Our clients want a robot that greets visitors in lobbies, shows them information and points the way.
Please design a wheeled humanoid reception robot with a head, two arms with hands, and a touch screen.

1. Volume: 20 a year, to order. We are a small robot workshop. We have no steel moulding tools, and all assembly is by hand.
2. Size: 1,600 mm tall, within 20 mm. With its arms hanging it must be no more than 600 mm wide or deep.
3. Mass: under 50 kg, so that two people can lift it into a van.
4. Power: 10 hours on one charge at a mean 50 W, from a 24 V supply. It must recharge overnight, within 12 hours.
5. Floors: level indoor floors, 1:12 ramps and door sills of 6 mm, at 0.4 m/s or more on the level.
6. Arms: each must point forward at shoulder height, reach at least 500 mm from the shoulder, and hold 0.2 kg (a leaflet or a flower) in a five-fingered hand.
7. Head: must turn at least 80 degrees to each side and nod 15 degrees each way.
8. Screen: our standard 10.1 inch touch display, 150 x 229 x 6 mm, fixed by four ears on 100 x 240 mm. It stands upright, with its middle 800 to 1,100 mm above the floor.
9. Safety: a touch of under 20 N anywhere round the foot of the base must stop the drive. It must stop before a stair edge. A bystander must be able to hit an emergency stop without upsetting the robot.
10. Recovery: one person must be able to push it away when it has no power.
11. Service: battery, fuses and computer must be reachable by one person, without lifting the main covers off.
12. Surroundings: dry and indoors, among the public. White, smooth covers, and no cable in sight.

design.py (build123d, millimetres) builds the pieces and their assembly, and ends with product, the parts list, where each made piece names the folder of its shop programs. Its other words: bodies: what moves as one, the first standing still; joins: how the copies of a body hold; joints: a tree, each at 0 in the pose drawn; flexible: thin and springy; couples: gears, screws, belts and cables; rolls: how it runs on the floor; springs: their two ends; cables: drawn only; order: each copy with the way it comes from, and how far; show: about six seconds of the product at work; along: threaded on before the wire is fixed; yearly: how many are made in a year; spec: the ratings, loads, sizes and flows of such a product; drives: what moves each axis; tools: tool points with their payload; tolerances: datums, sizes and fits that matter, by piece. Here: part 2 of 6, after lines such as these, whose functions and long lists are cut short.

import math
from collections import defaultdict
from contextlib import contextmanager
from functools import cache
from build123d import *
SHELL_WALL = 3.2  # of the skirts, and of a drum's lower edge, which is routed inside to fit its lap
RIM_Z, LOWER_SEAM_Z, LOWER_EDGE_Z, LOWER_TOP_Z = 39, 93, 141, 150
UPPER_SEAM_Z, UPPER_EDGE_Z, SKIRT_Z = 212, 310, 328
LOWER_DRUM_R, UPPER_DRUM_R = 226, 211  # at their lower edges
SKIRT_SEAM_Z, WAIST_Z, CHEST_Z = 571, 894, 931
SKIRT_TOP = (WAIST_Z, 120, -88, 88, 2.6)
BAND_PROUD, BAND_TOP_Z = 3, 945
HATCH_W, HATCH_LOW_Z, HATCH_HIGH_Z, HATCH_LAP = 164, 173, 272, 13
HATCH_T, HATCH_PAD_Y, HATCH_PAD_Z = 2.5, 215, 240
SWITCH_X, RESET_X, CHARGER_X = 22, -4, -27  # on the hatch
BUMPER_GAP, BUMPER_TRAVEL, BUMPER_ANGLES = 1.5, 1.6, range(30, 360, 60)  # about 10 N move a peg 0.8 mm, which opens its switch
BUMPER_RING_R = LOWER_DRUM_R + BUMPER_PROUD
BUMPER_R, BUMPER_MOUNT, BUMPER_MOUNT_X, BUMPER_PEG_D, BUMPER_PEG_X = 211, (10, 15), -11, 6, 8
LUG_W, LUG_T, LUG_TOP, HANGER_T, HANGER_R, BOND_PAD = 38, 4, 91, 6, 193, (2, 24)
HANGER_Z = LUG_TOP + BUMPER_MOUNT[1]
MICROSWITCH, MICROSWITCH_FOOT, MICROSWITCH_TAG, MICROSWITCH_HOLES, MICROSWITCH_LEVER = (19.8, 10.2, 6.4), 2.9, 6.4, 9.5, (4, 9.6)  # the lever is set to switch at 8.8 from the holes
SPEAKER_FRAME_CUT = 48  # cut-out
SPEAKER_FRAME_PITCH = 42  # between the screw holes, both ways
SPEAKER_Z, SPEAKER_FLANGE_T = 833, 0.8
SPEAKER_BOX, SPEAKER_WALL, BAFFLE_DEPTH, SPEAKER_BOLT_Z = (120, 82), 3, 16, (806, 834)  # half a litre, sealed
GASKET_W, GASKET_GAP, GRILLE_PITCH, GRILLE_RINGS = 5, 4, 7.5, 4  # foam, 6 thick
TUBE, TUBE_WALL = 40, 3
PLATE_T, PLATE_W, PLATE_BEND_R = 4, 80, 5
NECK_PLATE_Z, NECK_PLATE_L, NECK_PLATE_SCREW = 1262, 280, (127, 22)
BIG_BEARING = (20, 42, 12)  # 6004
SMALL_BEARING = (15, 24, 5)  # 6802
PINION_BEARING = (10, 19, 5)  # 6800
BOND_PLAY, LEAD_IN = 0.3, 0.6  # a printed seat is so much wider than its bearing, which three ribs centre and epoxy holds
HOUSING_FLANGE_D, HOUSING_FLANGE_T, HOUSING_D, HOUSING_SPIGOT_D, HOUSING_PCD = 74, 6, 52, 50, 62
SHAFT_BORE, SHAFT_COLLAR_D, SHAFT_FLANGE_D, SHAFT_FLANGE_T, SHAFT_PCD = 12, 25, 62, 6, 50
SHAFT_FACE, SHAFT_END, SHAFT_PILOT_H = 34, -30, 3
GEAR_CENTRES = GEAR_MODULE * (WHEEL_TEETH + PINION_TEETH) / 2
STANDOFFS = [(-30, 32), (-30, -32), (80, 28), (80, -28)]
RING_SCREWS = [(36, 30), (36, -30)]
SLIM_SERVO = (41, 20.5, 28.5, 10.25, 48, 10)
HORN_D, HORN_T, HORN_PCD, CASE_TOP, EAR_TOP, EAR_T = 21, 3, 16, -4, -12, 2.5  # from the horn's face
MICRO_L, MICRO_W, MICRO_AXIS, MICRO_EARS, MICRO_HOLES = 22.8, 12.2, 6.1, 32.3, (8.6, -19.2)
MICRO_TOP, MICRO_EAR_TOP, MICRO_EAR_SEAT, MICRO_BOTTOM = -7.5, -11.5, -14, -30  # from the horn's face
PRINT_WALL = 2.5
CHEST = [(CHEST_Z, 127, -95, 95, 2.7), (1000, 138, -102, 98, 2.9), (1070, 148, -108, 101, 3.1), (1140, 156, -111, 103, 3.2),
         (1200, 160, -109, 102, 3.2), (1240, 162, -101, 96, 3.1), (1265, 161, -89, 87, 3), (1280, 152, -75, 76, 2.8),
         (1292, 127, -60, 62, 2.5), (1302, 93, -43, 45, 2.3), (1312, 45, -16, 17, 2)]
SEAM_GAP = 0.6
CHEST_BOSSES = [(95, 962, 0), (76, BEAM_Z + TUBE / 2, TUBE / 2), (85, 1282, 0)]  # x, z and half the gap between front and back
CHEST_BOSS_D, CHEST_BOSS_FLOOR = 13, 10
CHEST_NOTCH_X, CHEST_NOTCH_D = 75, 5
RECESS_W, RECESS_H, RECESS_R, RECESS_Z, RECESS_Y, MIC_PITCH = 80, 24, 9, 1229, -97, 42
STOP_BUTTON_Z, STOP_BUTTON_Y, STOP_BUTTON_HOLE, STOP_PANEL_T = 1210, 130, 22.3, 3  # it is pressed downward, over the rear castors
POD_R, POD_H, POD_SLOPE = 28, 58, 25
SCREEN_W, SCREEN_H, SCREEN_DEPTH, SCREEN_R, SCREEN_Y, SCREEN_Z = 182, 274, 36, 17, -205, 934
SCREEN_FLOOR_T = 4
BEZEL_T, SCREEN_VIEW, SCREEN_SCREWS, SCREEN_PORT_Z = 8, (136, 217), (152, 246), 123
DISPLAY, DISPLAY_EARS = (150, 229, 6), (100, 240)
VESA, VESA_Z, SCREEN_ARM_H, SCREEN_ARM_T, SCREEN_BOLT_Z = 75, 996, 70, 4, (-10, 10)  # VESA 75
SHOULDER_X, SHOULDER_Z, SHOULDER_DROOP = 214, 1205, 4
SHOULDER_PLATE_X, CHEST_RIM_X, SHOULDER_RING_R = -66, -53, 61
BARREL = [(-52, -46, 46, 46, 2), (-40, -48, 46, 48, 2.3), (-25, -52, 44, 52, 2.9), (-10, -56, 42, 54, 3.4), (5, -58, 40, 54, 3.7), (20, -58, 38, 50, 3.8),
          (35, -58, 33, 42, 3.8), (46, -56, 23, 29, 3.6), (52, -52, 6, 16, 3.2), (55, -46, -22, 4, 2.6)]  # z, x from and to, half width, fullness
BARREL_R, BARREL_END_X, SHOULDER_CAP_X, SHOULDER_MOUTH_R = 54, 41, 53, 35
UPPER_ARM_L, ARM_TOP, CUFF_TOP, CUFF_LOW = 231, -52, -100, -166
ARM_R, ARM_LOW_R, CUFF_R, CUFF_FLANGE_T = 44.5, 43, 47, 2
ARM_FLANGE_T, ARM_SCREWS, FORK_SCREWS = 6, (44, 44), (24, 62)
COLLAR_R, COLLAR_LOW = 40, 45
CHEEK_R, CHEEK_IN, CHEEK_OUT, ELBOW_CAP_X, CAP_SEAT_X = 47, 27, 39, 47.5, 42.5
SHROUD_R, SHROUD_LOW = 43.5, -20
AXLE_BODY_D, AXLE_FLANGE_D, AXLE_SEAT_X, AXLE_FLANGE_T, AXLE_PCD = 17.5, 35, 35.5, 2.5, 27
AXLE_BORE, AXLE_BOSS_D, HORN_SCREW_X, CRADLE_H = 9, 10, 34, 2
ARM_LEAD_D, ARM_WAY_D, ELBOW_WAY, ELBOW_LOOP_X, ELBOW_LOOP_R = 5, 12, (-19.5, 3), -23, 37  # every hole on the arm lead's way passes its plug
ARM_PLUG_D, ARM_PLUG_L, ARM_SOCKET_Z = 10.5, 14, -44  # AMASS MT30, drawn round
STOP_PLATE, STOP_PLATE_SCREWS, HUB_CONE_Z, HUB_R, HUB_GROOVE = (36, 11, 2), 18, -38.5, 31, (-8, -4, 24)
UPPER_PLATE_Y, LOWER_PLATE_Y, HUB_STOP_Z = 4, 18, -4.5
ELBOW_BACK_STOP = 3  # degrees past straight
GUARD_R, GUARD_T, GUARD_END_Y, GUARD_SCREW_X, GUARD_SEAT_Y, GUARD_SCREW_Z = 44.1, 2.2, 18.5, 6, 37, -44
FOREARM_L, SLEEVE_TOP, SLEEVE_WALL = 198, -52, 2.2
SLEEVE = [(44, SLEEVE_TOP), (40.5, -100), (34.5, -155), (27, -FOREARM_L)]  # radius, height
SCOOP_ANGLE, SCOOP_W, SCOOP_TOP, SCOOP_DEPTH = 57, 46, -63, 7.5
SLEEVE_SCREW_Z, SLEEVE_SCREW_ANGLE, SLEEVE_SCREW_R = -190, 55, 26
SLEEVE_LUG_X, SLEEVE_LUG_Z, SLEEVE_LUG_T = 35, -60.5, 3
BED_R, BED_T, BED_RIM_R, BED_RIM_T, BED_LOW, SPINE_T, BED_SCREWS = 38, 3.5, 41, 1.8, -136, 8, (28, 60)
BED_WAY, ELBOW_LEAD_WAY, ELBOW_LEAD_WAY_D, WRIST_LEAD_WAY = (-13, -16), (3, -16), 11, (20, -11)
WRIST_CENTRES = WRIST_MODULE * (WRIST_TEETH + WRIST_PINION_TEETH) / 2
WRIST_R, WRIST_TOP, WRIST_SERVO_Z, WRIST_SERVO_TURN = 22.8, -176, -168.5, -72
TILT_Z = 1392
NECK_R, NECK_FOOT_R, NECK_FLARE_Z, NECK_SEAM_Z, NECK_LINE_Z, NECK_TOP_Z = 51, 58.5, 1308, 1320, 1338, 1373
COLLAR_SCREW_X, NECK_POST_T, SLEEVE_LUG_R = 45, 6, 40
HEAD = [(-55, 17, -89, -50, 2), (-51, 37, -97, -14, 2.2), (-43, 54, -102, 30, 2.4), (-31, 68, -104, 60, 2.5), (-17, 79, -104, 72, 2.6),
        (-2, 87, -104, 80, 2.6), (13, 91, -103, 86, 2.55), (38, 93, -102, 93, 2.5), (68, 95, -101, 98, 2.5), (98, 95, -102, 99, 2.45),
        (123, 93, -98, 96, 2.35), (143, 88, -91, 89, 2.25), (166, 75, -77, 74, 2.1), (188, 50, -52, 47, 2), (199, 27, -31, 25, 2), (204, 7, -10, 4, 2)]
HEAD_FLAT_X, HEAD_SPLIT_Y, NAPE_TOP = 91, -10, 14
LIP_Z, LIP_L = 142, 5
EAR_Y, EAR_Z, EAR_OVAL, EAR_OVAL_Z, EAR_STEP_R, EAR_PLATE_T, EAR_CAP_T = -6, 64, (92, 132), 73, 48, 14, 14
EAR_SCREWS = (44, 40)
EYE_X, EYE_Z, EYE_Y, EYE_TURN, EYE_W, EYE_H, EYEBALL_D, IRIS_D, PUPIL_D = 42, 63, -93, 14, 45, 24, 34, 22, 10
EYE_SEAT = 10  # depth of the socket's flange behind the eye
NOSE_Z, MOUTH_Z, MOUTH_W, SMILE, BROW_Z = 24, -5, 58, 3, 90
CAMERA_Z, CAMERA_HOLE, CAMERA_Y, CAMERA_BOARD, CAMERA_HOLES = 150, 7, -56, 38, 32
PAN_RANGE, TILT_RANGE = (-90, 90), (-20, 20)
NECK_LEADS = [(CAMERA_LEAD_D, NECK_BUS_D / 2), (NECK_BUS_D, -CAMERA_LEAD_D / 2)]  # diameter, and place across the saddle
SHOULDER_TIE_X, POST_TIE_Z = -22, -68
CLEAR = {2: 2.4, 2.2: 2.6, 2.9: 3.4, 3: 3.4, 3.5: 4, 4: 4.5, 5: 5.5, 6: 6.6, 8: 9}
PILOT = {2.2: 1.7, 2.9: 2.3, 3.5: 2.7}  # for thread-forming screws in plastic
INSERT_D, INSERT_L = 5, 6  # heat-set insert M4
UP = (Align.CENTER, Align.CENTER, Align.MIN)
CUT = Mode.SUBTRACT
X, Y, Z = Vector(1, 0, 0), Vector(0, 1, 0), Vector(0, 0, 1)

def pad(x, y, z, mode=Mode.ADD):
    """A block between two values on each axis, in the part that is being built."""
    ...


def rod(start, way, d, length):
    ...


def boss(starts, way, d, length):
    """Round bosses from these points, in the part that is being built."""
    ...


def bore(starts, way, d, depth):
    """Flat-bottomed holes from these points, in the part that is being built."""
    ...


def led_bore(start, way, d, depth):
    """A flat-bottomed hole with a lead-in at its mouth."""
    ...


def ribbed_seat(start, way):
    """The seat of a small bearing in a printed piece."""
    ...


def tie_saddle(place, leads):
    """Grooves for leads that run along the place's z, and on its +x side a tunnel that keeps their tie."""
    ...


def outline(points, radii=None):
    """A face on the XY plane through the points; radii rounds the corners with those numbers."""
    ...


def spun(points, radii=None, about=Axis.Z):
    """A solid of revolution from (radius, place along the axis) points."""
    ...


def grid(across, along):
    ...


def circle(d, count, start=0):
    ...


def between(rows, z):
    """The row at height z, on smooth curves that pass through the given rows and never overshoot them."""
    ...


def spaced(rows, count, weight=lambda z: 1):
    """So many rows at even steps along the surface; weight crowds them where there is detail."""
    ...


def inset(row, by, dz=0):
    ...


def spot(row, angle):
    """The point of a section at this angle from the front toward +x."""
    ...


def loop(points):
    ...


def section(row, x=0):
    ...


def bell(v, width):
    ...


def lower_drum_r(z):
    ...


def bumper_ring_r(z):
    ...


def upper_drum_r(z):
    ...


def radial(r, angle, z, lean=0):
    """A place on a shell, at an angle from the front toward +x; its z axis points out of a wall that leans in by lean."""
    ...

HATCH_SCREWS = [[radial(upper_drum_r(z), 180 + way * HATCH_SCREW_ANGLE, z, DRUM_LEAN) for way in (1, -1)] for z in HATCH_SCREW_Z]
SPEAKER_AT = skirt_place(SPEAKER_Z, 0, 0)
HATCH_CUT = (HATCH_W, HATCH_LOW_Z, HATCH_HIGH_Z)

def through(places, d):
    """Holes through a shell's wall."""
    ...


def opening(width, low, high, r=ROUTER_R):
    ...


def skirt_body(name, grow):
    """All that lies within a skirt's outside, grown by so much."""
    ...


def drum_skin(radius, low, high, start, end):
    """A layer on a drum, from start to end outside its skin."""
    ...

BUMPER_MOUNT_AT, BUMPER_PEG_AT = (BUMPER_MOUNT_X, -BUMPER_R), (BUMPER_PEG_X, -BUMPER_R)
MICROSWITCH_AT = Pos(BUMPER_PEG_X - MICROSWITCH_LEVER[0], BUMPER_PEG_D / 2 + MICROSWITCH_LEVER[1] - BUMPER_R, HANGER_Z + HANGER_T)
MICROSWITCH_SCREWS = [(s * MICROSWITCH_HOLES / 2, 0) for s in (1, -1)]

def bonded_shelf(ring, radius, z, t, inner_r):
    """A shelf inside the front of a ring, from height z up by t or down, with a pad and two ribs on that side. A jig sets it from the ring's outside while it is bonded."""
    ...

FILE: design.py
def make_bumper_lug():
    """Its peg works the switch, and stops in the hanger's hole."""
    r, high = BUMPER_PEG_D / 2, BUMPER_MOUNT[1] + HANGER_T + MICROSWITCH[2]
    with BuildPart() as lug:
        bonded_shelf("Bumper ring", bumper_ring_r, LUG_TOP, -LUG_T, BUMPER_R - 7)
        add(Pos(*BUMPER_PEG_AT, LUG_TOP) * spun([(0, 0), (r + 3, 0), (r, BUMPER_MOUNT[1] - 1), (r, high - LEAD_IN), (r - LEAD_IN, high), (0, high)]))
        extrude(Plane.YZ.offset(BUMPER_PEG_X) * outline([(6 - BUMPER_R, LUG_TOP - 1), (6 - BUMPER_RING_R, LUG_TOP - 1), (6 - BUMPER_RING_R, LUG_TOP - BOND_PAD[1])]), r, both=True)
        bore([(*BUMPER_MOUNT_AT, LUG_TOP)], -Z, CLEAR[4], LUG_T)
    return lug.part


def make_bumper_hanger():
    with BuildPart() as hanger:
        bonded_shelf("Lower drum", lower_drum_r, HANGER_Z, HANGER_T, HANGER_R)
        bore([(*BUMPER_MOUNT_AT, HANGER_Z)], Z, INSERT_D, HANGER_T)
        led_bore((*BUMPER_PEG_AT, HANGER_Z), Z, BUMPER_PEG_D + 2 * BUMPER_TRAVEL, HANGER_T)
        bore([(MICROSWITCH_AT * Pos(*at)).position for at in MICROSWITCH_SCREWS], -Z, PILOT[2.2], HANGER_T)
    return hanger.part


SPEAKER_SCREWS = grid(SPEAKER_FRAME_PITCH, SPEAKER_FRAME_PITCH)


def speaker_prism(by, start=0):
    """The outline of the speaker's box, set in by so much, from this depth behind the skirt's face back into the column."""
    width, height = (size / 2 - by for size in SPEAKER_BOX)
    face = outline([(-width, -height), (width, -height), (width, height), (-width, height)], dict.fromkeys(range(4), 12 - by))
    return SPEAKER_AT * Solid.extrude(Pos(0, 0, -start) * face, -Z * 100)


def make_speaker_box():
    """Shuts in the back of the speaker, which faces the guest; its rim follows the skirt round the grille."""
    t, (low, high) = SPEAKER_WALL, SPEAKER_BOLT_Z
    ahead = lambda y: Solid.make_box(200, 200, 200, Plane((-100, y - 200, SPEAKER_Z - 100)))
    corners = [SPEAKER_AT * Pos(x, y, -BAFFLE_DEPTH) for x, y in SPEAKER_SCREWS]
    with BuildPart() as box:
        add(speaker_prism(0) & ahead(-TUBE / 2))
        add(skirt_body("Upper skirt", -SHELL_WALL - GASKET_GAP), mode=Mode.INTERSECT)
        add(speaker_prism(GASKET_W) - speaker_prism(0, BAFFLE_DEPTH), mode=CUT)
        add(speaker_prism(t, BAFFLE_DEPTH + t) & ahead(-TUBE / 2 - t), mode=CUT)
        add([corner * rod((0, 0, 0), -Z, 8, 11) for corner in corners])
        add([corner * rod((0, 0, 0), -Z, PILOT[2.9], 9) for corner in corners], mode=CUT)
        add(SPEAKER_AT * rod((0, 0, -BAFFLE_DEPTH), -Z, SPEAKER_FRAME_CUT, t), mode=CUT)
        for s in (1, -1):
            pad((s * (TUBE / 2 + 0.1), s * (TUBE / 2 + t)), (-TUBE / 2 - 1, 11), (low - 11, high + 11))
        bore([(-TUBE, 0, z) for z in SPEAKER_BOLT_Z], X, CLEAR[6], 2 * TUBE)
        bore([(TUBE, -TUBE / 2, low)], -Y, 3.2, t)  # the lead is sealed in with silicone
    return box.part


def make_battery_hatch():
    width, low, high = HATCH_CUT
    with BuildPart() as hatch:
        extrude(opening(width + 2 * HATCH_LAP, low - HATCH_LAP, high + HATCH_LAP, 10), UPPER_DRUM_R + 8, dir=Y)
        add(drum_skin(upper_drum_r, LOWER_TOP_Z, UPPER_EDGE_Z, 0.03, HATCH_T), mode=Mode.INTERSECT)
        extrude(Pos(0, UPPER_DRUM_R - 6) * opening(84, HATCH_PAD_Z - 22, HATCH_PAD_Z + 22, 8), HATCH_PAD_Y - UPPER_DRUM_R + 6, dir=Y)
        extrude(Pos(0, UPPER_DRUM_R - 7) * opening(78, HATCH_PAD_Z - 19, HATCH_PAD_Z + 19, 5), HATCH_PAD_Y - UPPER_DRUM_R + 7 - HATCH_T, dir=Y, mode=CUT)
        bore([(SWITCH_X, HATCH_PAD_Y, HATCH_PAD_Z)], -Y, 23, 5)  # round rocker switch
        bore([(x, HATCH_PAD_Y, HATCH_PAD_Z) for x in (RESET_X, CHARGER_X)], -Y, 12.2, 5)  # push button and DC socket, both M12
        through([place * Pos(0, 0, HATCH_T) for row in HATCH_SCREWS for place in row], CLEAR[2.9])
        for z in range(HATCH_LOW_Z + 10, HATCH_LOW_Z + 35, 8):
            extrude(opening(90, z, z + 3.5, 1.5), UPPER_DRUM_R + 8, dir=Y, mode=CUT)  # air inlets
    return hatch.part


def make_hatch_boss():
    """Bonded inside a drum or skirt, it takes a screw of the hatch, of a door or of the stop box."""
    with BuildPart() as nut:
        add(spun([(PILOT[2.9] / 2, 0), (7, 0), (7, -2), (4, -4), (4, -8), (PILOT[2.9] / 2, -8)]))
    return nut.part


# ======== Chest

def shoulder(side):
    """The frame of an arm: on the shoulder's axis above the arm's middle, with x outward."""
    return Pos(side * SHOULDER_X, 0, SHOULDER_Z) * Rot(0, side * SHOULDER_DROOP, 0) * Rot(0, 0, 0 if side > 0 else 180)


@cache
def chest_body(wall=0):
    """The chest's outside, or what lies a wall's thickness within it."""
    rows = [inset(r, wall, -wall * min(max((r[0] - 1225) / 60, 0), 1)) for r in spaced(CHEST, 30)]
    if wall:
        rows[0] = inset(rows[0], 0.15, -1)
    return Solid.make_loft([section(r) for r in rows])


@cache
def chest_shell():
    with BuildPart() as shell:
        add(chest_body())
        add([shoulder(s) * spun([(0, -86), (SHOULDER_RING_R + 1, -86), (SHOULDER_RING_R + 5.5, -62), (SHOULDER_RING_R + 4.5, CHEST_RIM_X), (0, CHEST_RIM_X)], {3: 2.5}, Axis.X) for s in (1, -1)])
        add(chest_body(PRINT_WALL), mode=CUT)
        add([shoulder(s) * rod((-69, 0, 0), X, 2 * SHOULDER_RING_R + 1.2, 30) for s in (1, -1)], mode=CUT)
        bore([(0, 0, 1270)], Z, 2 * NECK_FOOT_R + 1.2, 50)
        ledge = Solid.make_loft([section(inset(SKIRT_TOP, by, BAND_TOP_Z - WAIST_Z + dz)) for by, dz in ((-14, 0.1), (-14, 3))], True)
        keep = Solid.make_loft([section(inset(SKIRT_TOP, 1, BAND_TOP_Z - WAIST_Z + dz)) for dz in (-1, 4)], True)
        add((ledge - keep) & chest_body(PRINT_WALL / 2))  # holds the waist band down
    return shell.part


def within_chest(solids):
    add([solid & chest_body(PRINT_WALL / 2) for solid in solids])


@cache
def make_left_chest_front():
    low, high = RECESS_Z - RECESS_H / 2, RECESS_Z + RECESS_H / 2
    with BuildPart() as front:
        add(chest_shell())
        within_chest([Solid.extrude(Pos(0, RECESS_Y + 5) * opening(RECESS_W + 6, low - 3, high + 3, RECESS_R + 3), -Y * 30)])
        pad((SEAM_GAP / 2, 200), (-200, -SEAM_GAP / 2), (900, 1320), Mode.INTERSECT)
        within_chest([rod((x, -gap, z), -Y, CHEST_BOSS_D, 120) for x, z, gap in CHEST_BOSSES])
        bore([(x, -gap, z) for x, z, gap in CHEST_BOSSES], -Y, INSERT_D, INSERT_L)
        bore([(x, -gap, z) for x, z, gap in CHEST_BOSSES], -Y, CLEAR[4], 14)
        bore([(CHEST_NOTCH_X, -70, CHEST_Z + 0.5)], -Y, CHEST_NOTCH_D, 30)  # a notch in the lower edge, to prise the shell off by
        extrude(Pos(0, RECESS_Y + 2) * opening(RECESS_W, low, high, RECESS_R), 30, dir=-Y, mode=CUT)
        extrude(Pos(0, RECESS_Y + 6) * opening(RECESS_W - 12, low + 4, high - 4, 3), 10, dir=-Y, mode=CUT)
        extrude(opening(TUBE + 2 * SCREEN_ARM_T + 3, VESA_Z - SCREEN_ARM_H / 2 - 1.5, VESA_Z + SCREEN_ARM_H / 2 + 1.5, 1), 130, dir=-Y, mode=CUT)
    return front.part


def make_right_chest_front():
    with BuildPart() as front:
        add(mirror(make_left_chest_front(), Plane.YZ, mode=Mode.PRIVATE))
    return front.part


def stop_pod(wall):
    """The stop button's shelf on the back, or the room within it."""
    end, low, reach = STOP_BUTTON_Y + POD_R, STOP_BUTTON_Z - POD_H + wall, 3 * POD_R
    with BuildPart(mode=Mode.PRIVATE) as pod:
        with BuildSketch(Plane.XY.offset(STOP_BUTTON_Z - wall)):
            with Locations((0, end - reach / 2)):
                SlotOverall(reach - 2 * wall, 2 * (POD_R - wall), rotation=90)
        extrude(amount=-2 * POD_H)
        slope = [(end, low), (end, low - POD_H - 10), (end - reach, low - POD_H - 10), (end - reach, low - reach * math.tan(math.radians(POD_SLOPE)))]
        extrude(Plane.YZ * outline(slope), POD_R + 1, both=True, mode=CUT)
        fillet(pod.faces().sort_by(Axis.Z)[-1].edges(), 4 - wall)
    return pod.part


def make_chest_back():
    seats = [(s * x, gap, z) for x, z, gap in CHEST_BOSSES for s in (1, -1)]
    with BuildPart() as back:
        add(chest_shell())
        pad((-200, 200), (SEAM_GAP / 2, 200), (900, 1320), Mode.INTERSECT)
        within_chest([rod(at, Y, CHEST_BOSS_D, 120) for at in seats])
        bore(seats, Y, 4.8, CHEST_BOSS_FLOOR + 1)  # ISO 273 coarse
        bore([Vector(at) + Y * CHEST_BOSS_FLOOR for at in seats], Y, 9, 120)
        add(stop_pod(0) - chest_body(PRINT_WALL / 2))
        add(stop_pod(STOP_PANEL_T), mode=CUT)
        bore([(0, STOP_BUTTON_Y, STOP_BUTTON_Z)], -Z, STOP_BUTTON_HOLE, STOP_PANEL_T)
        for z in range(1075, 1115, 8):
            extrude(opening(90, z, z + 3.5, 1.5), 120, dir=Y, mode=CUT)  # air outlets
    return back.part


def make_sensor_insert():
    """The floor of the chest's recess, with two microphone ports; y = 0 is its face."""
    with BuildPart() as insert:
        extrude(opening(RECESS_W - 0.5, 0.25 - RECESS_H / 2, RECESS_H / 2 - 0.25, RECESS_R), 2, dir=Y)
        boss([(x, 2, 0) for x in (-8, 8)], Y, 6, 5)
        bore([(x, 7, 0) for x in (-8, 8)], -Y, PILOT[2.2], 5.8)
        bore([(x * MIC_PITCH / 2, 0, 0) for x in (1, -1)], Y, 7, 0.8)
        bore([(x * MIC_PITCH / 2, 0, 0) for x in (1, -1)], Y, 2.5, 3)
    return insert.part


# ======== Screen: y = 0 is its face

def screen_outline(by=0):
    return opening(SCREEN_W - 2 * by, by - SCREEN_H / 2, SCREEN_H / 2 - by, SCREEN_R - by)


def make_screen_bezel():
    corners = [(x, 0, z) for x, z in grid(*SCREEN_SCREWS)]
    with BuildPart() as bezel:
        extrude(screen_outline(), BEZEL_T, dir=Y)
        fillet(bezel.faces().sort_by(Axis.Y)[0].edges(), 3)
        extrude(opening(SCREEN_VIEW[0], -SCREEN_VIEW[1] / 2, SCREEN_VIEW[1] / 2, 1), BEZEL_T, dir=Y, mode=CUT)
        extrude(Pos(0, 2) * screen_outline(PRINT_WALL + 1), BEZEL_T, dir=Y, mode=CUT)
        boss([(x, 2, z) for x, _, z in corners], Y, 10, BEZEL_T - 2)
        bore(corners, Y, CLEAR[2.9], BEZEL_T)
        bore(corners, Y, 6.4, 2.6)
        bore([(0, 0, SCREEN_PORT_Z)], Y, 7, 3)  # camera
        bore([(0, 0, -SCREEN_PORT_Z)], Y, 12.2, 3)  # home button
        bore([(SCREEN_W / 2 - 11, 0, z) for z in (18, 25)], Y, 2, 3)  # sound ports
    return bezel.part


def make_screen_cover():
    floor, vesa_z = SCREEN_DEPTH - SCREEN_FLOOR_T, VESA_Z - SCREEN_Z
    corners = [(x, BEZEL_T, z) for x, z in grid(*SCREEN_SCREWS)]
    posts = [(x, 2.3 + DISPLAY[2], z) for x, z in grid(*DISPLAY_EARS)]
    with BuildPart() as cover:
        extrude(Pos(0, BEZEL_T) * screen_outline(), SCREEN_DEPTH - BEZEL_T, dir=Y)
        fillet(cover.faces().sort_by(Axis.Y)[-1].edges(), 5)
        extrude(Pos(0, BEZEL_T) * screen_outline(PRINT_WALL + 1), floor - BEZEL_T, dir=Y, mode=CUT)
        for at in corners + posts:
            boss([at], Y, 8, floor - at[1])
        bore(corners + posts, Y, PILOT[2.9], 12)
        # a shroud hides the brackets as far as the chest
        extrude(Pos(0, SCREEN_DEPTH) * opening(VESA + 29, vesa_z - 52, vesa_z + 52, 6), 62, dir=Y)
        extrude(Pos(0, SCREEN_DEPTH) * opening(VESA + 25, vesa_z - 50, vesa_z + 50, 4), 62, dir=Y, mode=CUT)
        bore([(x, floor, vesa_z + z) for x, z in grid(VESA, VESA)], Y, CLEAR[4], SCREEN_FLOOR_T)
        bore([(0, floor, vesa_z)], Y, 30, SCREEN_FLOOR_T)
    return cover.part


# ======== Neck and head

def make_neck_collar():
    """Stands on the neck plate, which is z = 0."""
    foot = NECK_PLATE_Z + PLATE_T
    flare, seam = NECK_FLARE_Z - foot, NECK_SEAM_Z - foot
    with BuildPart() as collar:
        add(spun([(NECK_FOOT_R - 3, 0), (NECK_FOOT_R, 0), (NECK_FOOT_R, flare), (NECK_R + 1.5, seam - 2), (NECK_R + 1.5, seam), (NECK_R - 2, seam),
                  (NECK_R - 2, seam - 3), (NECK_FOOT_R - 3, flare - 1)], {2: 3, 4: 0.8}))
        for s in (1, -1):
            pad((s * (COLLAR_SCREW_X - 5), s * (NECK_FOOT_R - 2)), (-8, 8), (0, 4))
        bore([(s * COLLAR_SCREW_X, 0, 0) for s in (1, -1)], Z, CLEAR[4], 4)
    return collar.part


def make_neck_sleeve():
    """Turns with the head; z = 0 is the face of the neck's shaft."""
    foot = NECK_PLATE_Z + PLATE_T + SHAFT_FACE
    seam, line, top = (z - foot for z in (NECK_SEAM_Z + 0.8, NECK_LINE_Z, NECK_TOP_Z))
    with BuildPart() as sleeve:
        add(spun([(SLEEVE_LUG_R - 6, NECK_POST_T), (NECK_R - 3.5, NECK_POST_T), (NECK_R - 3.5, seam), (NECK_R, seam), (NECK_R, line - 0.8), (NECK_R - 0.8, line),
                  (NECK_R, line + 0.8), (NECK_R, top), (NECK_R - PRINT_WALL, top), (NECK_R - PRINT_WALL, seam + 5), (NECK_R - 6, seam + 2),
                  (NECK_R - 6, NECK_POST_T + 3), (SLEEVE_LUG_R - 6, NECK_POST_T + 3)]))
        bore([(x, y, NECK_POST_T) for x, y in circle(2 * SLEEVE_LUG_R, 4, 45)], Z, CLEAR[2.9], 3)
    return sleeve.part

def slim_servo_seat():
    """In a hub about the x axis: the slim servo's pocket, long end down, its screw holes and the idler's bearing seat."""
    length, width, height, axis, along, across = SLIM_SERVO
    seat, middle = CHEEK_IN + EAR_TOP - EAR_T, axis - length / 2
    pad((CHEEK_IN + CASE_TOP - height - 0.5, seat), (-width / 2 - 0.3, width / 2 + 0.3), (axis - length - 0.3, axis + 0.3), CUT)
    mouth = [Plane.YZ.offset(seat - sunk) * Pos(0, middle) * Face.make_rect(width + 0.6 + 2 * grow, length + 0.6 + 2 * grow).outer_wire() for sunk, grow in ((0, LEAD_IN), (LEAD_IN, 0))]
    add(Solid.make_loft(mouth, True), mode=CUT)
    bore([(seat, y, middle + z) for y, z in grid(across, along)], -X, PILOT[2.9], 8.5)
    ribbed_seat((1 - CHEEK_IN, 0, 0), X)
    bore([(1 - CHEEK_IN, 0, 0)], X, SMALL_BEARING[1] - 3.5, 22)


def horn_and_axle_seats():
    """In a fork about the x axis: the horn's screw holes in the +x cheek, the axle's seat in the other."""
    cradle = rod((CHEEK_IN, 0, 0), -X, HORN_D + 7, CRADLE_H) - rod((CHEEK_IN, 0, 0), -X, HORN_D + 0.3, CRADLE_H)
    add(cradle & Solid.make_box(10, 40, 20, Plane((CHEEK_IN - 5, -20, 2))))
    bore([(CHEEK_IN, y, z) for y, z in circle(HORN_PCD, 4, 45)], X, CLEAR[3], 20)
    bore([(HORN_SCREW_X, y, z) for y, z in circle(HORN_PCD, 4, 45)], X, 6, 20)
    bore([(-AXLE_SEAT_X, 0, 0)], -X, AXLE_FLANGE_D + 1, 20)
    led_bore((-AXLE_SEAT_X, 0, 0), X, AXLE_BODY_D + 0.2, AXLE_SEAT_X - CHEEK_IN)
    bore([(-CHEEK_IN, y, z) for y, z in circle(AXLE_PCD, 3, 30)], -X, PILOT[2.9], 20)


POST_SCREWS = [at for k, at in enumerate(circle(SHAFT_PCD, 6)) if k % 3]
POST_SADDLE = Location(Plane((0, 0, POST_TIE_Z), x_dir=-X, z_dir=Z))


def make_neck_post():
    """Carries the tilt servo; the origin lies on the tilt axis."""
    foot = NECK_PLATE_Z + PLATE_T + SHAFT_FACE - TILT_Z
    seat = CHEEK_IN + EAR_TOP - EAR_T
    with BuildPart() as post:
        boss([(0, 0, foot)], Z, 2 * SLEEVE_LUG_R + 9, NECK_POST_T)
        pad((-16, seat), (-15, 15), (foot, 0))
        boss([(1 - CHEEK_IN, 0, 0)], X, 36, seat + CHEEK_IN - 1)
        slim_servo_seat()
        bore([(0, 0, foot)], Z, BIG_BEARING[0] + 0.2, 42)
        pad((-7, 7), (-16, 16), (foot + 14, foot + 46), CUT)  # the cables leave the shaft's bore here
        tie_saddle(POST_SADDLE, NECK_LEADS)
        bore([(x, y, foot) for x, y in POST_SCREWS], Z, CLEAR[4], NECK_POST_T)
        bore([(x, y, foot) for x, y in circle(2 * SLEEVE_LUG_R, 4, 45)], Z, PILOT[2.9], NECK_POST_T)
    return post.part


def make_head_frame():
    """A fork on the tilt axis, with a cross bar to a pad behind each ear."""
    inner, bar = HEAD_FLAT_X - PRINT_WALL - 1.5, EAR_Z - 8
    with BuildPart() as frame:
        for s in (1, -1):
            with BuildSketch(Plane.YZ.offset(s * CHEEK_IN)):
                Circle(19)
                Polygon((-14, 0), (14, 0), (EAR_Y + 16, bar + 5), (EAR_Y - 16, bar + 5), align=None)
            extrude(amount=s * (AXLE_SEAT_X - CHEEK_IN))
            with BuildSketch(Plane.YZ.offset(s * inner)):
                with Locations((EAR_Y, EAR_Z)):
                    RectangleRounded(EAR_SCREWS[0] + 10, EAR_SCREWS[1] + 10, 5)
            extrude(amount=-s * 8)
            bore([(s * inner, EAR_Y + y, EAR_Z + z) for y, z in grid(*EAR_SCREWS)], -X * s, PILOT[2.9], 8)
        pad((8 - inner, inner - 8), (EAR_Y - 16, EAR_Y + 16), (bar, bar + 5))
        pad((8 - inner, inner - 8), (EAR_Y - 2.5, EAR_Y + 2.5), (bar, bar + 22))
        horn_and_axle_seats()
    return frame.part


def relief(x, z):
    """How far the face stands out of the plain skull at this place."""
    x = abs(x)
    brow = BROW_Z - ((x - EYE_X + 2) / 9) ** 2
    rise = min(max((78 - z) / (78 - NOSE_Z), 0), 1)
    under = bell(min(z - NOSE_Z, 0), 7.5)
    lips = math.exp(-(x / (0.4 * MOUTH_W)) ** 3)
    line = MOUTH_Z + SMILE * (min(x, 34) / (MOUTH_W / 2)) ** 2
    eye = math.hypot((x - EYE_X) / (EYE_W / 2), (z - EYE_Z) / (EYE_H / 2 + 1))
    return (-6.5 * bell(x - EYE_X + 8, 24) * bell(z - EYE_Z - 6, 17)  # eye sockets
            + 2.6 * bell(z - brow - 2, 6.5) * bell(x - EYE_X, 30)  # brows
            + 4 * math.exp(-(eye / 1.15) ** 4)  # lids
            + (2 * bell(z - 62, 24) + 15 * rise ** 1.5 * under) * bell(x, 7.5 + 3 * rise)  # ridge of the nose
            + 4 * bell(x, 8) * bell(z - NOSE_Z, 7)  # its tip
            + 7.5 * math.exp(-(math.hypot((x - 12) / 6.5, (z - NOSE_Z + 3) / 7)) ** 3)  # its wings
            + 3.5 * bell(x - 46, 24) * bell(z - 24, 22)  # cheeks
            + 3 * bell(x, 28) * bell(z - MOUTH_Z - 4, 18)  # round the mouth
            - 1.2 * bell(x, 3.5) * bell(z - MOUTH_Z - 12, 6)  # philtrum
            + lips * (4 * bell(z - line - 4.5, 3.8) + 5 * bell(z - line + 6.5, 5.5) - 2.4 * bell(z - line, 2.4))
            - 2 * bell(x - MOUTH_W / 2, 6) * bell(z - MOUTH_Z - SMILE, 6)  # corners of the mouth
            - 2.2 * bell(x, 20) * bell(z - MOUTH_Z + 17, 5)  # under the lip
            + 2.5 * bell(x, 22) * bell(z - MOUTH_Z + 29, 9))  # chin


@cache
def head_body(wall=0):
    """The head's outside with its face, or the plain room within it."""
    if wall:
        sunk = lambda z: 4.5 * bell(z - EYE_Z - 6, 30) + 1.2 * bell(z - MOUTH_Z + 17, 14)
        rows = [inset(r, wall, wall * max(min((80 - r[0]) / 115, 1), -1)) for r in spaced(HEAD, 30)]
        return Solid.make_loft([section((z, a, front + sunk(z), back, n)) for z, a, front, back, n in rows])
    angles = [180 * (0.26 * u + 0.74 * u ** 3) for u in (k / 40 - 1 for k in range(80))]
    rows = spaced(HEAD, 84, lambda z: 1 + 2.6 * bell(z - 5, 38) + 1.2 * bell(z - 70, 32))
    point = lambda p, angle: p - Y * (relief(p.X, p.Z) * bell(max(abs(angle) - 40, 0), 22))
    return Solid.make_loft([loop([point(spot(row, a), a) for a in angles]) for row in rows])


def ear_oval(grow=0):
    with BuildSketch() as oval:
        with Locations((0, EAR_OVAL_Z - EAR_Z)):
            SlotOverall(EAR_OVAL[1] + 2 * grow, EAR_OVAL[0] + 2 * grow, rotation=90)
    return oval.sketch.face()


def ear(side):
    return Location(Plane((side * HEAD_FLAT_X, EAR_Y, EAR_Z), x_dir=Y * side, z_dir=X * side))


def eye(side):
    """The frame of an eye: z looks out of the face."""
    return Pos(side * EYE_X, EYE_Y, EYE_Z) * Rot(0, 0, side * EYE_TURN) * Rot(90, 0, 0)


def almond(grow=0):
    w, h = EYE_W / 2 + 1.6 * grow, EYE_H / 2 + grow
    face = Face(Wire([Edge.make_three_point_arc((w, -2), (0, h), (-w, -2)), Edge.make_three_point_arc((-w, -2), (0, 0.5 - h), (w, -2))]))
    return face.fillet_2d(1.5, face.vertices())


@cache
def head_shell():
    inner = HEAD_FLAT_X - PRINT_WALL - 1.5
    with BuildPart() as shell:
        add(head_body())
        add([ear(s) * Solid.extrude(Pos(0, 0, 8) * ear_oval(-3), -Z * 34) for s in (1, -1)])
        pad((-HEAD_FLAT_X, HEAD_FLAT_X), (-150, 150), (-60, 220), Mode.INTERSECT)
        add(head_body(PRINT_WALL) & Solid.make_box(2 * inner, 300, 300, Plane((-inner, -150, -70))), mode=CUT)
        add([ear(s) * Solid.extrude(Pos(0, 0, inner - HEAD_FLAT_X) * Face.make_rect(EAR_SCREWS[0] + 11, EAR_SCREWS[1] + 11), -Z * 9) for s in (1, -1)], mode=CUT)
        swing = TILT_RANGE[1] + 1
        for turn in (-swing, -swing / 3, swing / 3, swing):  # room for the neck as the head nods
            add(Rot(turn, 0, 0) * rod((0, 0, -8), -Z, 2 * NECK_R + 4, 80), mode=CUT)
        flare, seam = NECK_FLARE_Z - TILT_Z, NECK_SEAM_Z - TILT_Z
        add(Rot(-swing, 0, 0) * spun([(0, flare), (NECK_FOOT_R + 1, flare), (NECK_R + 1, seam), (0, seam)]), mode=CUT)  # and for the collar under the chin
        add([ear(s) * rod((x, y, 1), -Z, CLEAR[2.9], 8) for s in (1, -1) for x, y in grid(*EAR_SCREWS)], mode=CUT)
    return shell.part


def make_face_mask():
    lens = [(x, CAMERA_Y, CAMERA_Z + z) for x, z in grid(CAMERA_HOLES, CAMERA_HOLES)]
    brow = between(HEAD, CAMERA_Z)[2]
    with BuildPart() as mask:
        add(head_shell())
        pad((-150, 150), (-150, HEAD_SPLIT_Y - SEAM_GAP / 2), (-60, 220), Mode.INTERSECT)
        seats = [eye(s) * Solid.extrude(Pos(0, 0, -EYE_SEAT) * almond(4), Z * 20) for s in (1, -1)] + [rod(at, -Y, 6, 50) for at in lens]
        add([seat & head_body(PRINT_WALL / 2) for seat in seats])
        add([eye(s) * Solid.extrude(Pos(0, 0, -EYE_SEAT) * almond(4), -Z * 8) for s in (1, -1)], mode=CUT)
        add([eye(s) * Solid.extrude(Pos(0, 0, -EYE_SEAT - 1) * almond(), Z * 30) for s in (1, -1)], mode=CUT)
        bore(lens, -Y, PILOT[2.2], 7)
        add(Pos(0, brow, CAMERA_Z) * Rot(90, 0, 0) * spun([(0, -12), (CAMERA_HOLE / 2, -12), (CAMERA_HOLE / 2, -2.2), (CAMERA_HOLE / 2 + 9, 6), (0, 6)]), mode=CUT)
        with BuildSketch(Plane.XZ.offset(80)):  # the line of the mouth
            SlotArc(Edge.make_three_point_arc((-MOUTH_W / 2, MOUTH_Z + SMILE), (0, MOUTH_Z), (MOUTH_W / 2, MOUTH_Z + SMILE)), 1.1)
        extrude(amount=45, mode=CUT)
        bore([(s * 8.5, -109.5, NOSE_Z - 5) for s in (1, -1)], Vector(0, -1, -1.4), 4, 16)  # nostrils
        crown = [spot(inset(between(HEAD, z), 0.7, -0.4), 0) for z in (CAMERA_Z + 5, 166, 178, 188, 195, 200, 203.5)]
        parting = Wire([Edge.make_spline(crown), *Wire.make_polygon([crown[-1], (0, 0, 215), (0, -110, 215), (0, -110, crown[0].Z), crown[0]], False).edges()])
        extrude(Face(parting), 0.45, both=True, mode=CUT)  # the seam from the camera to the crown
    return mask.part


def make_skull():
    band = lambda y0, y1: Solid.make_box(300, y1 - y0, 100, Plane((-150, HEAD_SPLIT_Y + y0, LIP_Z)))
    with BuildPart() as skull:
        add(head_shell())
        pad((-150, 150), (HEAD_SPLIT_Y + SEAM_GAP / 2, 150), (NAPE_TOP, 220), Mode.INTERSECT)
        lip = (head_body(PRINT_WALL / 2) & band(SEAM_GAP, 6)) + (head_body(PRINT_WALL + 0.8) & band(-LIP_L, 3))
        add(lip - head_body(2 * PRINT_WALL + 0.5))  # reaches under the mask and locates it
    return skull.part


def make_nape():
    with BuildPart() as nape:
        add(head_shell())
        pad((-150, 150), (HEAD_SPLIT_Y + SEAM_GAP / 2, 150), (-60, NAPE_TOP), Mode.INTERSECT)
    return nape.part


def make_ear_plate():
    with BuildPart() as plate:
        extrude(ear_oval(), 10, dir=Z)
        fillet(plate.faces().sort_by(Axis.Z)[-1].edges(), 8)
        add(spun([(0, 0), (EAR_STEP_R, 0), (EAR_STEP_R, EAR_PLATE_T), (0, EAR_PLATE_T)], {2: 2.5}))
        bore([(0, 0, 3)], Z, 2 * EAR_STEP_R - 20, EAR_PLATE_T)
        Cylinder(5, EAR_PLATE_T + 7, align=UP)
        bore([(0, 0, EAR_PLATE_T + 7)], -Z, PILOT[2.9], 12)
        bore([(x, y, 0) for x, y in grid(*EAR_SCREWS)], Z, CLEAR[2.9], 3)
    return plate.part


def make_ear_cap():
    r, t = EAR_STEP_R - 4, EAR_CAP_T
    with BuildPart() as cap:
        add(spun([(CLEAR[2.9] / 2, 7), (r - 11, 7), (r - 8.5, 3), (r - 8.5, -3), (r - 6.2, -3), (r - 6.2, 0), (r, 0), (r - 2, t - 6), (r - 10, t - 1), (29, t), (27, t - 4),
                  (23, t - 4), (21, t - 1), (4, t - 1), (4, 10), (CLEAR[2.9] / 2, 10)], {7: 5}))
    return cap.part


def eye_dome(lift=0):
    """The curve that eyeball, iris and pupil share."""
    return Pos(0, 0, 1.5 + lift - 45) * Solid.make_sphere(45, angle1=20)


def make_eye_socket():
    """Black, bonded into the mask from behind; its rim lines the lids, and its peg is the pupil."""
    with BuildPart() as socket:
        extrude(Pos(0, 0, -EYE_SEAT) * almond(3), 2, dir=-Z)
        extrude(Pos(0, 0, -EYE_SEAT) * almond(-0.2), EYE_SEAT - 3, dir=Z)
        add(Solid.extrude(Pos(0, 0, -7) * almond(-1.2), Z * 12) & rod((0, 0, -7), Z, EYEBALL_D + 0.3, 12), mode=CUT)
        add(rod((0, 0, -7), Z, PUPIL_D - 0.2, 12) & eye_dome())
    return socket.part


def iris_room(grow=0):
    """Round, and opened toward both lids so that no sliver of white is left there."""
    return rod((0, 0, -4), Z, IRIS_D + 2 * grow, 9) + Solid.make_box(14 + 2 * grow, EYE_H + 2, 9, Plane((-7 - grow, -EYE_H / 2 - 1, -4)))


def make_eyeball():
    with BuildPart() as ball:
        extrude(Pos(0, 0, -7) * almond(-1.35), 12, dir=Z)
        add(rod((0, 0, -7), Z, EYEBALL_D, 12), mode=Mode.INTERSECT)
        add(eye_dome(), mode=Mode.INTERSECT)
        add(iris_room(0.1), mode=CUT)
        bore([(0, 0, -7)], Z, PUPIL_D, 8)
    return ball.part


def make_iris():
    with BuildPart() as iris:
        extrude(Pos(0, 0, -4) * almond(-1.35), 9, dir=Z)
        add(iris_room(), mode=Mode.INTERSECT)
        add(eye_dome(), mode=Mode.INTERSECT)
        bore([(0, 0, -4)], Z, PUPIL_D, 9)
    return iris.part


# ======== Arms: x points outward

def make_shoulder_ring():
    """Fixed to the shoulder plate; it fills the opening in the chest."""
    r, x = SHOULDER_RING_R, SHOULDER_PLATE_X
    with BuildPart() as ring:
        add(spun([(HOUSING_FLANGE_D / 2 + 0.2, x), (r - 6, x), (r, x + 5), (r, CHEST_RIM_X + 1), (r - 5, CHEST_RIM_X + 6), (r - 9, CHEST_RIM_X + 6), (r - 9, x + 4),
                  (HOUSING_FLANGE_D / 2 + 0.2, x + 4)], {3: 2, 4: 1.5}, Axis.X))
        bore([(x, v, -u) for u, v in RING_SCREWS], X, CLEAR[4], 4)
        bore([(x, v, -u) for u, v in STANDOFFS[:2]], X, 9, 4)
        bore([(x, 0, -GEAR_CENTRES)], X, PINION_BEARING[1] - 3, 1.5)  # clears the pinion's stub
    return ring.part


SHOULDER_SADDLE = Location(Plane((SHOULDER_TIE_X, 0, 0), x_dir=Z, z_dir=X))


def make_shoulder_housing():
    face, r, end = SHOULDER_PLATE_X + SHAFT_FACE, BARREL_R, BARREL_END_X
    with BuildPart() as housing:
        add(Solid.make_loft([section((z, (x1 - x0) / 2, -half, half, n), (x0 + x1) / 2) for z, x0, x1, half, n in spaced(BARREL, 20)]))
        add(spun([(0, -70), (r + 10, -70), (r + 10, -35), (r + 3, -35), (r - 5, -39.5), (0, -39.5)], about=Axis.X), mode=CUT)
        add(spun([(0, -50), (r - 4, -50), (r - 4, -42), (r - 8, -41.5), (r - 8, end - 22), (r - 7, end - 16), (r - 11, end), (0, end)], {2: 0.4, 6: 1}, Axis.X))
        add(spun([(0, face + 5), (r - 6, face + 5), (r - 9, 12), (r - 14, end - 12), (SHOULDER_MOUTH_R, end - 4), (SHOULDER_MOUTH_R, end + 8), (0, end + 8)], about=Axis.X)
            - Solid.make_box(100, 120, 30, Plane((-50, -60, ARM_TOP - 19))), mode=CUT)
        bore([(end, 0, 0)], X, 2 * r - 22, 10)
        bore([(-50, 0, 0)], X, 2 * r - 22, face + 50 - 6)
        bore([(-50, 0, 0)], X, SHAFT_FLANGE_D + 2, face + 50)
        pad((end - 9, end - 1), (-SHOULDER_MOUTH_R - 4, SHOULDER_MOUTH_R + 4), (-6, 6))  # bridge for the cap's screw
        bore([(end, 0, 0)], -X, PILOT[3.5], 10)
        bore([(face, 0, 0)], X, BIG_BEARING[0] + 0.2, 6)
        bore([(face, y, z) for y, z in circle(SHAFT_PCD, 6, 30)], X, CLEAR[4], 6)
        tie_saddle(SHOULDER_SADDLE, [(ARM_LEAD_D, 0)])  # the lead's plug passes under it
        bore([(0, 0, ARM_TOP)], Z, 40, 14)
        bore([(x, y, ARM_TOP) for x, y in grid(*ARM_SCREWS)], Z, PILOT[3.5], 12)
    return housing.part


def make_shoulder_cap():
    x0, x1 = BARREL_END_X, SHOULDER_CAP_X
    with BuildPart() as cap:
        add(spun([(2, x0 - 1), (7, x0 - 1), (7, x0 + 2), (23, x0 + 2), (25, x1 - 4.5), (SHOULDER_MOUTH_R - 2.5, x1 - 4.5), (SHOULDER_MOUTH_R - 2.5, x0 - 0.8), (SHOULDER_MOUTH_R - 0.2, x0 - 0.8),
                  (SHOULDER_MOUTH_R - 0.2, x0), (BARREL_R - 11.5, x0), (32.5, x1), (24, x1), (23, x1 - 2), (20, x1 - 2), (19, x0 + 5), (2, x0 + 5)], {10: 3}, Axis.X))
    return cap.part


def make_upper_arm():
    low = CUFF_LOW + CUFF_FLANGE_T
    with BuildPart() as arm:
        add(spun([(19.8, ARM_TOP + 3), (17, ARM_TOP + 3), (17, ARM_TOP - ARM_FLANGE_T), (ARM_R - 3, ARM_TOP - ARM_FLANGE_T), (ARM_LOW_R - 3, CUFF_TOP), (ARM_LOW_R - 3, low), (ARM_LOW_R, low),
                  (ARM_LOW_R, CUFF_TOP), (ARM_R, ARM_TOP), (19.8, ARM_TOP)]))
        bore([(x, y, ARM_TOP) for x, y in grid(*ARM_SCREWS)], -Z, CLEAR[3.5], ARM_FLANGE_T)
        pad((-18, 18), (-3, 3), (ARM_TOP - ARM_FLANGE_T, ARM_TOP))  # a bar with an eye for the socket of the arm's lead
        boss([(0, 0, ARM_TOP)], -Z, ARM_PLUG_D + 6, ARM_FLANGE_T)
        led_bore((0, 0, ARM_TOP - ARM_FLANGE_T), Z, ARM_PLUG_D + 0.2, ARM_FLANGE_T)
        boss([(x, y, low) for x, y in grid(*FORK_SCREWS)], Z, 9, 18)
        for x, y in grid(*FORK_SCREWS):
            pad((x - 2.5, x + 2.5), (y, y * 1.28), (low, low + 18))
        bore([(x, y, low) for x, y in grid(*FORK_SCREWS)], Z, PILOT[3.5], 16)
    return arm.part


def make_arm_cuff():
    with BuildPart() as cuff:
        add(spun([(COLLAR_R - 3.5, CUFF_LOW), (CUFF_R - 0.5, CUFF_LOW), (CUFF_R, CUFF_TOP), (ARM_LOW_R + 0.3, CUFF_TOP), (ARM_LOW_R + 0.3, CUFF_LOW + CUFF_FLANGE_T),
                  (COLLAR_R - 3.5, CUFF_LOW + CUFF_FLANGE_T)], {1: 1.2, 2: 1.2}))
        boss([(x, y, CUFF_LOW) for x, y in grid(*FORK_SCREWS)], Z, 11, CUFF_FLANGE_T)
        bore([(x, y, CUFF_LOW) for x, y in grid(*FORK_SCREWS)], Z, CLEAR[3.5], CUFF_FLANGE_T)
    return cuff.part


def stop_plate_z(upper):
    return COLLAR_LOW - STOP_PLATE[1] / 2 - 0.5 if upper else HUB_CONE_Z + STOP_PLATE[1] / 2 + 0.5


@cache
def make_left_elbow_fork():
    """The lower end of the upper arm; the origin lies on the elbow's axis."""
    top = UPPER_ARM_L + CUFF_LOW
    tooth_in, tooth_out, tooth_r = HUB_GROOVE[0] + 0.5, HUB_GROOVE[1] - 0.5, HUB_GROOVE[2] + 1
    with BuildPart() as fork:
        add(spun([(0, COLLAR_LOW), (COLLAR_R, COLLAR_LOW), (COLLAR_R, top), (0, top)], {1: 6}))
        for s in (1, -1):
            add(spun([(0, s * CHEEK_IN), (CHEEK_R, s * CHEEK_IN), (CHEEK_R, s * CHEEK_OUT), (0, s * CHEEK_OUT)], {1: 3}, Axis.X))
            pad((s * CHEEK_IN, s * (CHEEK_IN + 8.5)), (-17, 17), (35, COLLAR_LOW + 8))
            add(spun([(22, s * (CHEEK_OUT - 6)), (CHEEK_R - 6, s * (CHEEK_OUT - 6)), (CHEEK_R - 6, s * CHEEK_OUT), (22, s * CHEEK_OUT)], about=Axis.X), mode=CUT)
        pad((-13, 13), (-UPPER_PLATE_Y, 14), (COLLAR_LOW - STOP_PLATE[1] - 0.5, COLLAR_LOW + 1))
        pad((tooth_in, tooth_out), (-UPPER_PLATE_Y, 14), (tooth_r, COLLAR_LOW))
        bore([(x * STOP_PLATE_SCREWS / 2, -UPPER_PLATE_Y, stop_plate_z(True)) for x in (1, -1)], Y, PILOT[2.2], 7)
        shroud = spun([(SHROUD_R - PRINT_WALL, -CHEEK_IN - 1), (SHROUD_R, -CHEEK_IN - 1), (SHROUD_R, CHEEK_IN + 1), (SHROUD_R - PRINT_WALL, CHEEK_IN + 1)], about=Axis.X)
        add(shroud & Solid.make_box(80, 60, 80, Plane((-40, 14, SHROUD_LOW))))  # closes the joint behind
        rib = spun([(tooth_r, tooth_in), (SHROUD_R - 1, tooth_in), (SHROUD_R - 1, tooth_out), (tooth_r, tooth_out)], about=Axis.X)
        add(rib & Rot(ELBOW_BACK_STOP, 0, 0) * Solid.make_box(80, 60, 80, Plane((-40, 0, HUB_STOP_Z))))
        pad((-CHEEK_IN - 1, CHEEK_IN + 1), (13, 16), (37, COLLAR_LOW + 2))
        bore([(0, 0, top)], -Z, 48, top - COLLAR_LOW - 4)
        boss([(CHEEK_OUT, 0, 0)], X, 9.6, CAP_SEAT_X - CHEEK_OUT)
        bore([(CAP_SEAT_X, 0, 0)], -X, INSERT_D, INSERT_L)
        bore([(CAP_SEAT_X, 0, 0)], -X, CLEAR[4], INSERT_L + 3)
        horn_and_axle_seats()
        bore([(*ELBOW_WAY, COLLAR_LOW - 1)], Z, ARM_WAY_D, top - COLLAR_LOW + 1)
        bore([(x, y, top) for x, y in grid(*FORK_SCREWS)], -Z, CLEAR[3.5], 30)
        bore([(x, y, top - 6) for x, y in grid(*FORK_SCREWS)], -Z, 7.6, 45)
    return fork.part


def make_right_elbow_fork():
    with BuildPart() as fork:
        add(mirror(make_left_elbow_fork(), Plane.XZ, mode=Mode.PRIVATE))
    return fork.part


def make_elbow_cap():
    x0, x1, r = CHEEK_OUT, ELBOW_CAP_X, CHEEK_R
    with BuildPart() as cap:
        add(spun([(CLEAR[4] / 2, CAP_SEAT_X), (r - 12, CAP_SEAT_X), (r - 8.5, x0 + 1), (r - 8.5, x0 - 2), (r - 6.2, x0 - 2), (r - 6.2, x0 + 0.2), (r, x0 + 0.2), (r - 0.5, x1 - 3.5),
                  (r - 7, x1 - 2), (r - 7.5, x1), (25, x1), (22, CAP_SEAT_X + 2), (CLEAR[4] / 2, CAP_SEAT_X + 2)], {7: 2.5}, Axis.X))
    return cap.part


def make_elbow_hub():
    """The upper end of the forearm, which holds the elbow's servo; the origin lies on the elbow's axis."""
    seat, (x0, x1, floor) = CHEEK_IN + EAR_TOP - EAR_T, HUB_GROOVE
    with BuildPart() as hub:
        add(spun([(0, SLEEVE_TOP), (SLEEVE[0][0] - SLEEVE_WALL - 0.5, SLEEVE_TOP), (28, HUB_CONE_Z), (0, HUB_CONE_Z)]))
        for s in (1, -1):
            bore([(s * (CHEEK_IN - 0.8), 0, 0)], X * s, 2 * CHEEK_R + 3, 30)
        add(spun([(0, 1 - CHEEK_IN), (17, 1 - CHEEK_IN), (17, -19), (22, -18), (22, -13), (33, -13), (33, x0), (floor, x0), (floor, x1), (HUB_R, x1), (HUB_R, 9), (20, 9), (20, seat), (0, seat)],
                 {5: 1.2, 6: 1.2, 9: 2, 10: 2}, Axis.X))
        pad((-20, seat), (-13.5, 13.5), (HUB_CONE_Z - 1, 0))
        add(rod((x0, 0, 0), X, 2 * HUB_R, x1 - x0) & Solid.make_box(40, 80, 40, Plane((-20, -40, HUB_STOP_Z - 40))))
        pad((-13, seat), (-LOWER_PLATE_Y, LOWER_PLATE_Y), (HUB_CONE_Z - 1, HUB_CONE_Z + STOP_PLATE[1]))
        slim_servo_seat()
        for s in (1, -1):
            bore([(x * STOP_PLATE_SCREWS / 2, s * LOWER_PLATE_Y, stop_plate_z(False)) for x in (1, -1)], -Y * s, PILOT[2.2], 7)
            bore([(x * GUARD_SCREW_X, s * GUARD_SEAT_Y, GUARD_SCREW_Z) for x in (1, -1)], -Y * s, PILOT[2.2], 10.5)  # the guard's, behind on either arm
        bore([(-13.5, 0, 0)], -Z, 9, 60)  # for the servo's own lead
        extrude(Pos(-21, 0, SLEEVE_TOP) * outline(grid(ARM_WAY_D, 32)[:2] + grid(ARM_WAY_D, 32)[:1:-1], dict.fromkeys(range(4), 4)), HUB_CONE_Z + 8 - SLEEVE_TOP, dir=Z, mode=CUT)  # for the arm's lead
        bore([(0, 0, SLEEVE_TOP)], Z, 44, 9)
        bore([(BED_WAY[0] - 3, BED_WAY[1], SLEEVE_TOP)], Z, ARM_WAY_D + 2, 9)
        bore([(x, y, SLEEVE_TOP) for x, y in grid(*BED_SCREWS)], Z, PILOT[2.9], 6.6)
    return hub.part


def make_elbow_guard():
    """Screwed to the back of the hub, it slides over the fork's shroud and hides the arm's lead at every bend."""
    half, seats = CHEEK_IN - 0.8, [(s * GUARD_SCREW_X, GUARD_SEAT_Y, GUARD_SCREW_Z) for s in (1, -1)]
    with BuildPart() as guard:
        boss([(-half, 0, 0)], X, 2 * (GUARD_R + GUARD_T), 2 * half)
        pad((-60, 60), (GUARD_END_Y, 60), (-60, 60), Mode.INTERSECT)
        extrude(Plane.YZ * outline([(20, -50.5), (41, -50.5), (41, -41), (30, -33), (20, -33)]), 11, both=True)
        bore([(-60, 0, 0)], X, 2 * GUARD_R, 120)
        add(spun([(0, SLEEVE_TOP), (SLEEVE[0][0] - SLEEVE_WALL - 0.45, SLEEVE_TOP), (28.05, HUB_CONE_Z + 0.05), (0, HUB_CONE_Z + 0.05)]), mode=CUT)
        bore(seats, -Y, CLEAR[2.2], 10)
        bore(seats, Y, 4.8, 10)
    return guard.part


def sleeve_r(z):
    return between([(h, r) for r, h in SLEEVE[::-1]], z)[1]


def scoop(grow):
    """The long recess on the inside of the forearm, grown by so much, facing mostly -x and partly -y."""
    top, low = SCOOP_TOP + grow, -172 - grow
    with BuildPart() as tool:
        with BuildSketch(Plane.XZ.offset(15)):
            add(outline([(-SCOOP_W / 2 - grow, top), (-13 - grow, low), (13 + grow, low), (SCOOP_W / 2 + grow, top)], {0: 17 + grow, 3: 17 + grow, 1: 6 + grow, 2: 6 + grow}))
        extrude(amount=40)
        floor = [(sleeve_r(-55) - SCOOP_DEPTH - 1.5, -55), (sleeve_r(-140) - SCOOP_DEPTH + 1.5, -140), (sleeve_r(-180) + 1, -180)]
        add(spun([(0, -55), *((r - grow, z) for r, z in floor), (0, -180)], {2: 60}), mode=CUT)
    return Rot(0, 0, -SCOOP_ANGLE) * tool.part


def sleeve_body(wall):
    with BuildPart() as body:
        with BuildSketch(Plane.XZ):
            with BuildLine():
                Spline(*[(r - wall, z) for r, z in SLEEVE])
                Polyline((SLEEVE[-1][0] - wall, -FOREARM_L), (0, -FOREARM_L), (0, SLEEVE_TOP), (SLEEVE[0][0] - wall, SLEEVE_TOP))
            make_face()
        revolve()
    return body.part


def sleeve_screws(front=1):
    return [radial(SLEEVE_SCREW_R, (0 if front > 0 else 180) + s * SLEEVE_SCREW_ANGLE, SLEEVE_SCREW_Z) for s in (1, -1)]


@cache
def forearm_shell():
    rim = SLEEVE_TOP - BED_T
    with BuildPart() as shell:
        add(sleeve_body(0))
        fillet(shell.edges().filter_by(GeomType.CIRCLE).sort_by(Axis.Z)[0], 2)
        add(scoop(0), mode=CUT)
        solid_ends = [rod((0, 0, -FOREARM_L), Z, 80, 14), rod((0, 0, SLEEVE_TOP), -Z, 100, BED_T + 2.2)]
        lugs = [Solid.make_box(14, 9 + SLEEVE_LUG_T, 9, Plane((s * (SLEEVE_LUG_X + 3) - 7, -9, SLEEVE_LUG_Z - 4))) for s in (1, -1)]
        add(sleeve_body(SLEEVE_WALL) - scoop(SLEEVE_WALL) - solid_ends - lugs, mode=CUT)
        bore([(0, 0, -FOREARM_L)], Z, 2 * WRIST_R + 0.4, 15)
        bore([(0, 0, SLEEVE_TOP)], -Z, 2 * BED_R + 0.6, BED_T + 2.2)
        bore([(0, 0, rim - 0.2)], Z, 2 * BED_RIM_R + 0.6, BED_RIM_T + 0.4)
        add([place * rod((0, 0, 0), Z, 4.8, 5) for front in (1, -1) for place in sleeve_screws(front)], mode=CUT)
        through(sleeve_screws(1) + sleeve_screws(-1), CLEAR[2.2])
    return shell.part


@cache
def make_left_forearm_front():
    with BuildPart() as front:
        add(forearm_shell())
        pad((-50, 50), (-50, 0), (-FOREARM_L, SLEEVE_TOP), Mode.INTERSECT)
        bore([(s * SLEEVE_LUG_X, 0, SLEEVE_LUG_Z) for s in (1, -1)], -Y, PILOT[2.2], 7.5)
    return front.part


@cache
def make_left_forearm_back():
    with BuildPart() as back:
        add(forearm_shell())
        pad((-50, 50), (0, 50), (-FOREARM_L, SLEEVE_TOP), Mode.INTERSECT)
        bore([(s * SLEEVE_LUG_X, 0, SLEEVE_LUG_Z) for s in (1, -1)], Y, CLEAR[2.2], SLEEVE_LUG_T)
        bore([(s * SLEEVE_LUG_X, SLEEVE_LUG_T, SLEEVE_LUG_Z) for s in (1, -1)], Y, 4.8, 40)
    return back.part


def make_right_forearm_front():
    with BuildPart() as front:
        add(mirror(make_left_forearm_front(), Plane.XZ, mode=Mode.PRIVATE))
    return front.part


def make_right_forearm_back():
    with BuildPart() as back:
        add(mirror(make_left_forearm_back(), Plane.XZ, mode=Mode.PRIVATE))
    return back.part


def finger_servo(x, z, side):
    """The place of a finger's servo on the bed: the face of its horn."""
    return Location(Plane((x, side * (SPINE_T / 2 - MICRO_EAR_SEAT), z), x_dir=Z * side, z_dir=Y * side))


def wrist_servo():
    return Pos(WRIST_CENTRES, 0, WRIST_SERVO_Z) * Rot(0, 0, WRIST_SERVO_TURN) * Rot(180, 0, 0)

def micro_servo_seat(place, low, high):
    """A micro servo's window and screw holes, between two heights of its own frame."""
    add(place * Solid.make_box(MICRO_L + 0.5, MICRO_W + 0.5, high - low, Plane((MICRO_AXIS - MICRO_L - 0.25, -MICRO_W / 2 - 0.25, low))), mode=CUT)
    add([place * rod((x, 0, low), Z, PILOT[2.2], high - low) for x in MICRO_HOLES], mode=CUT)
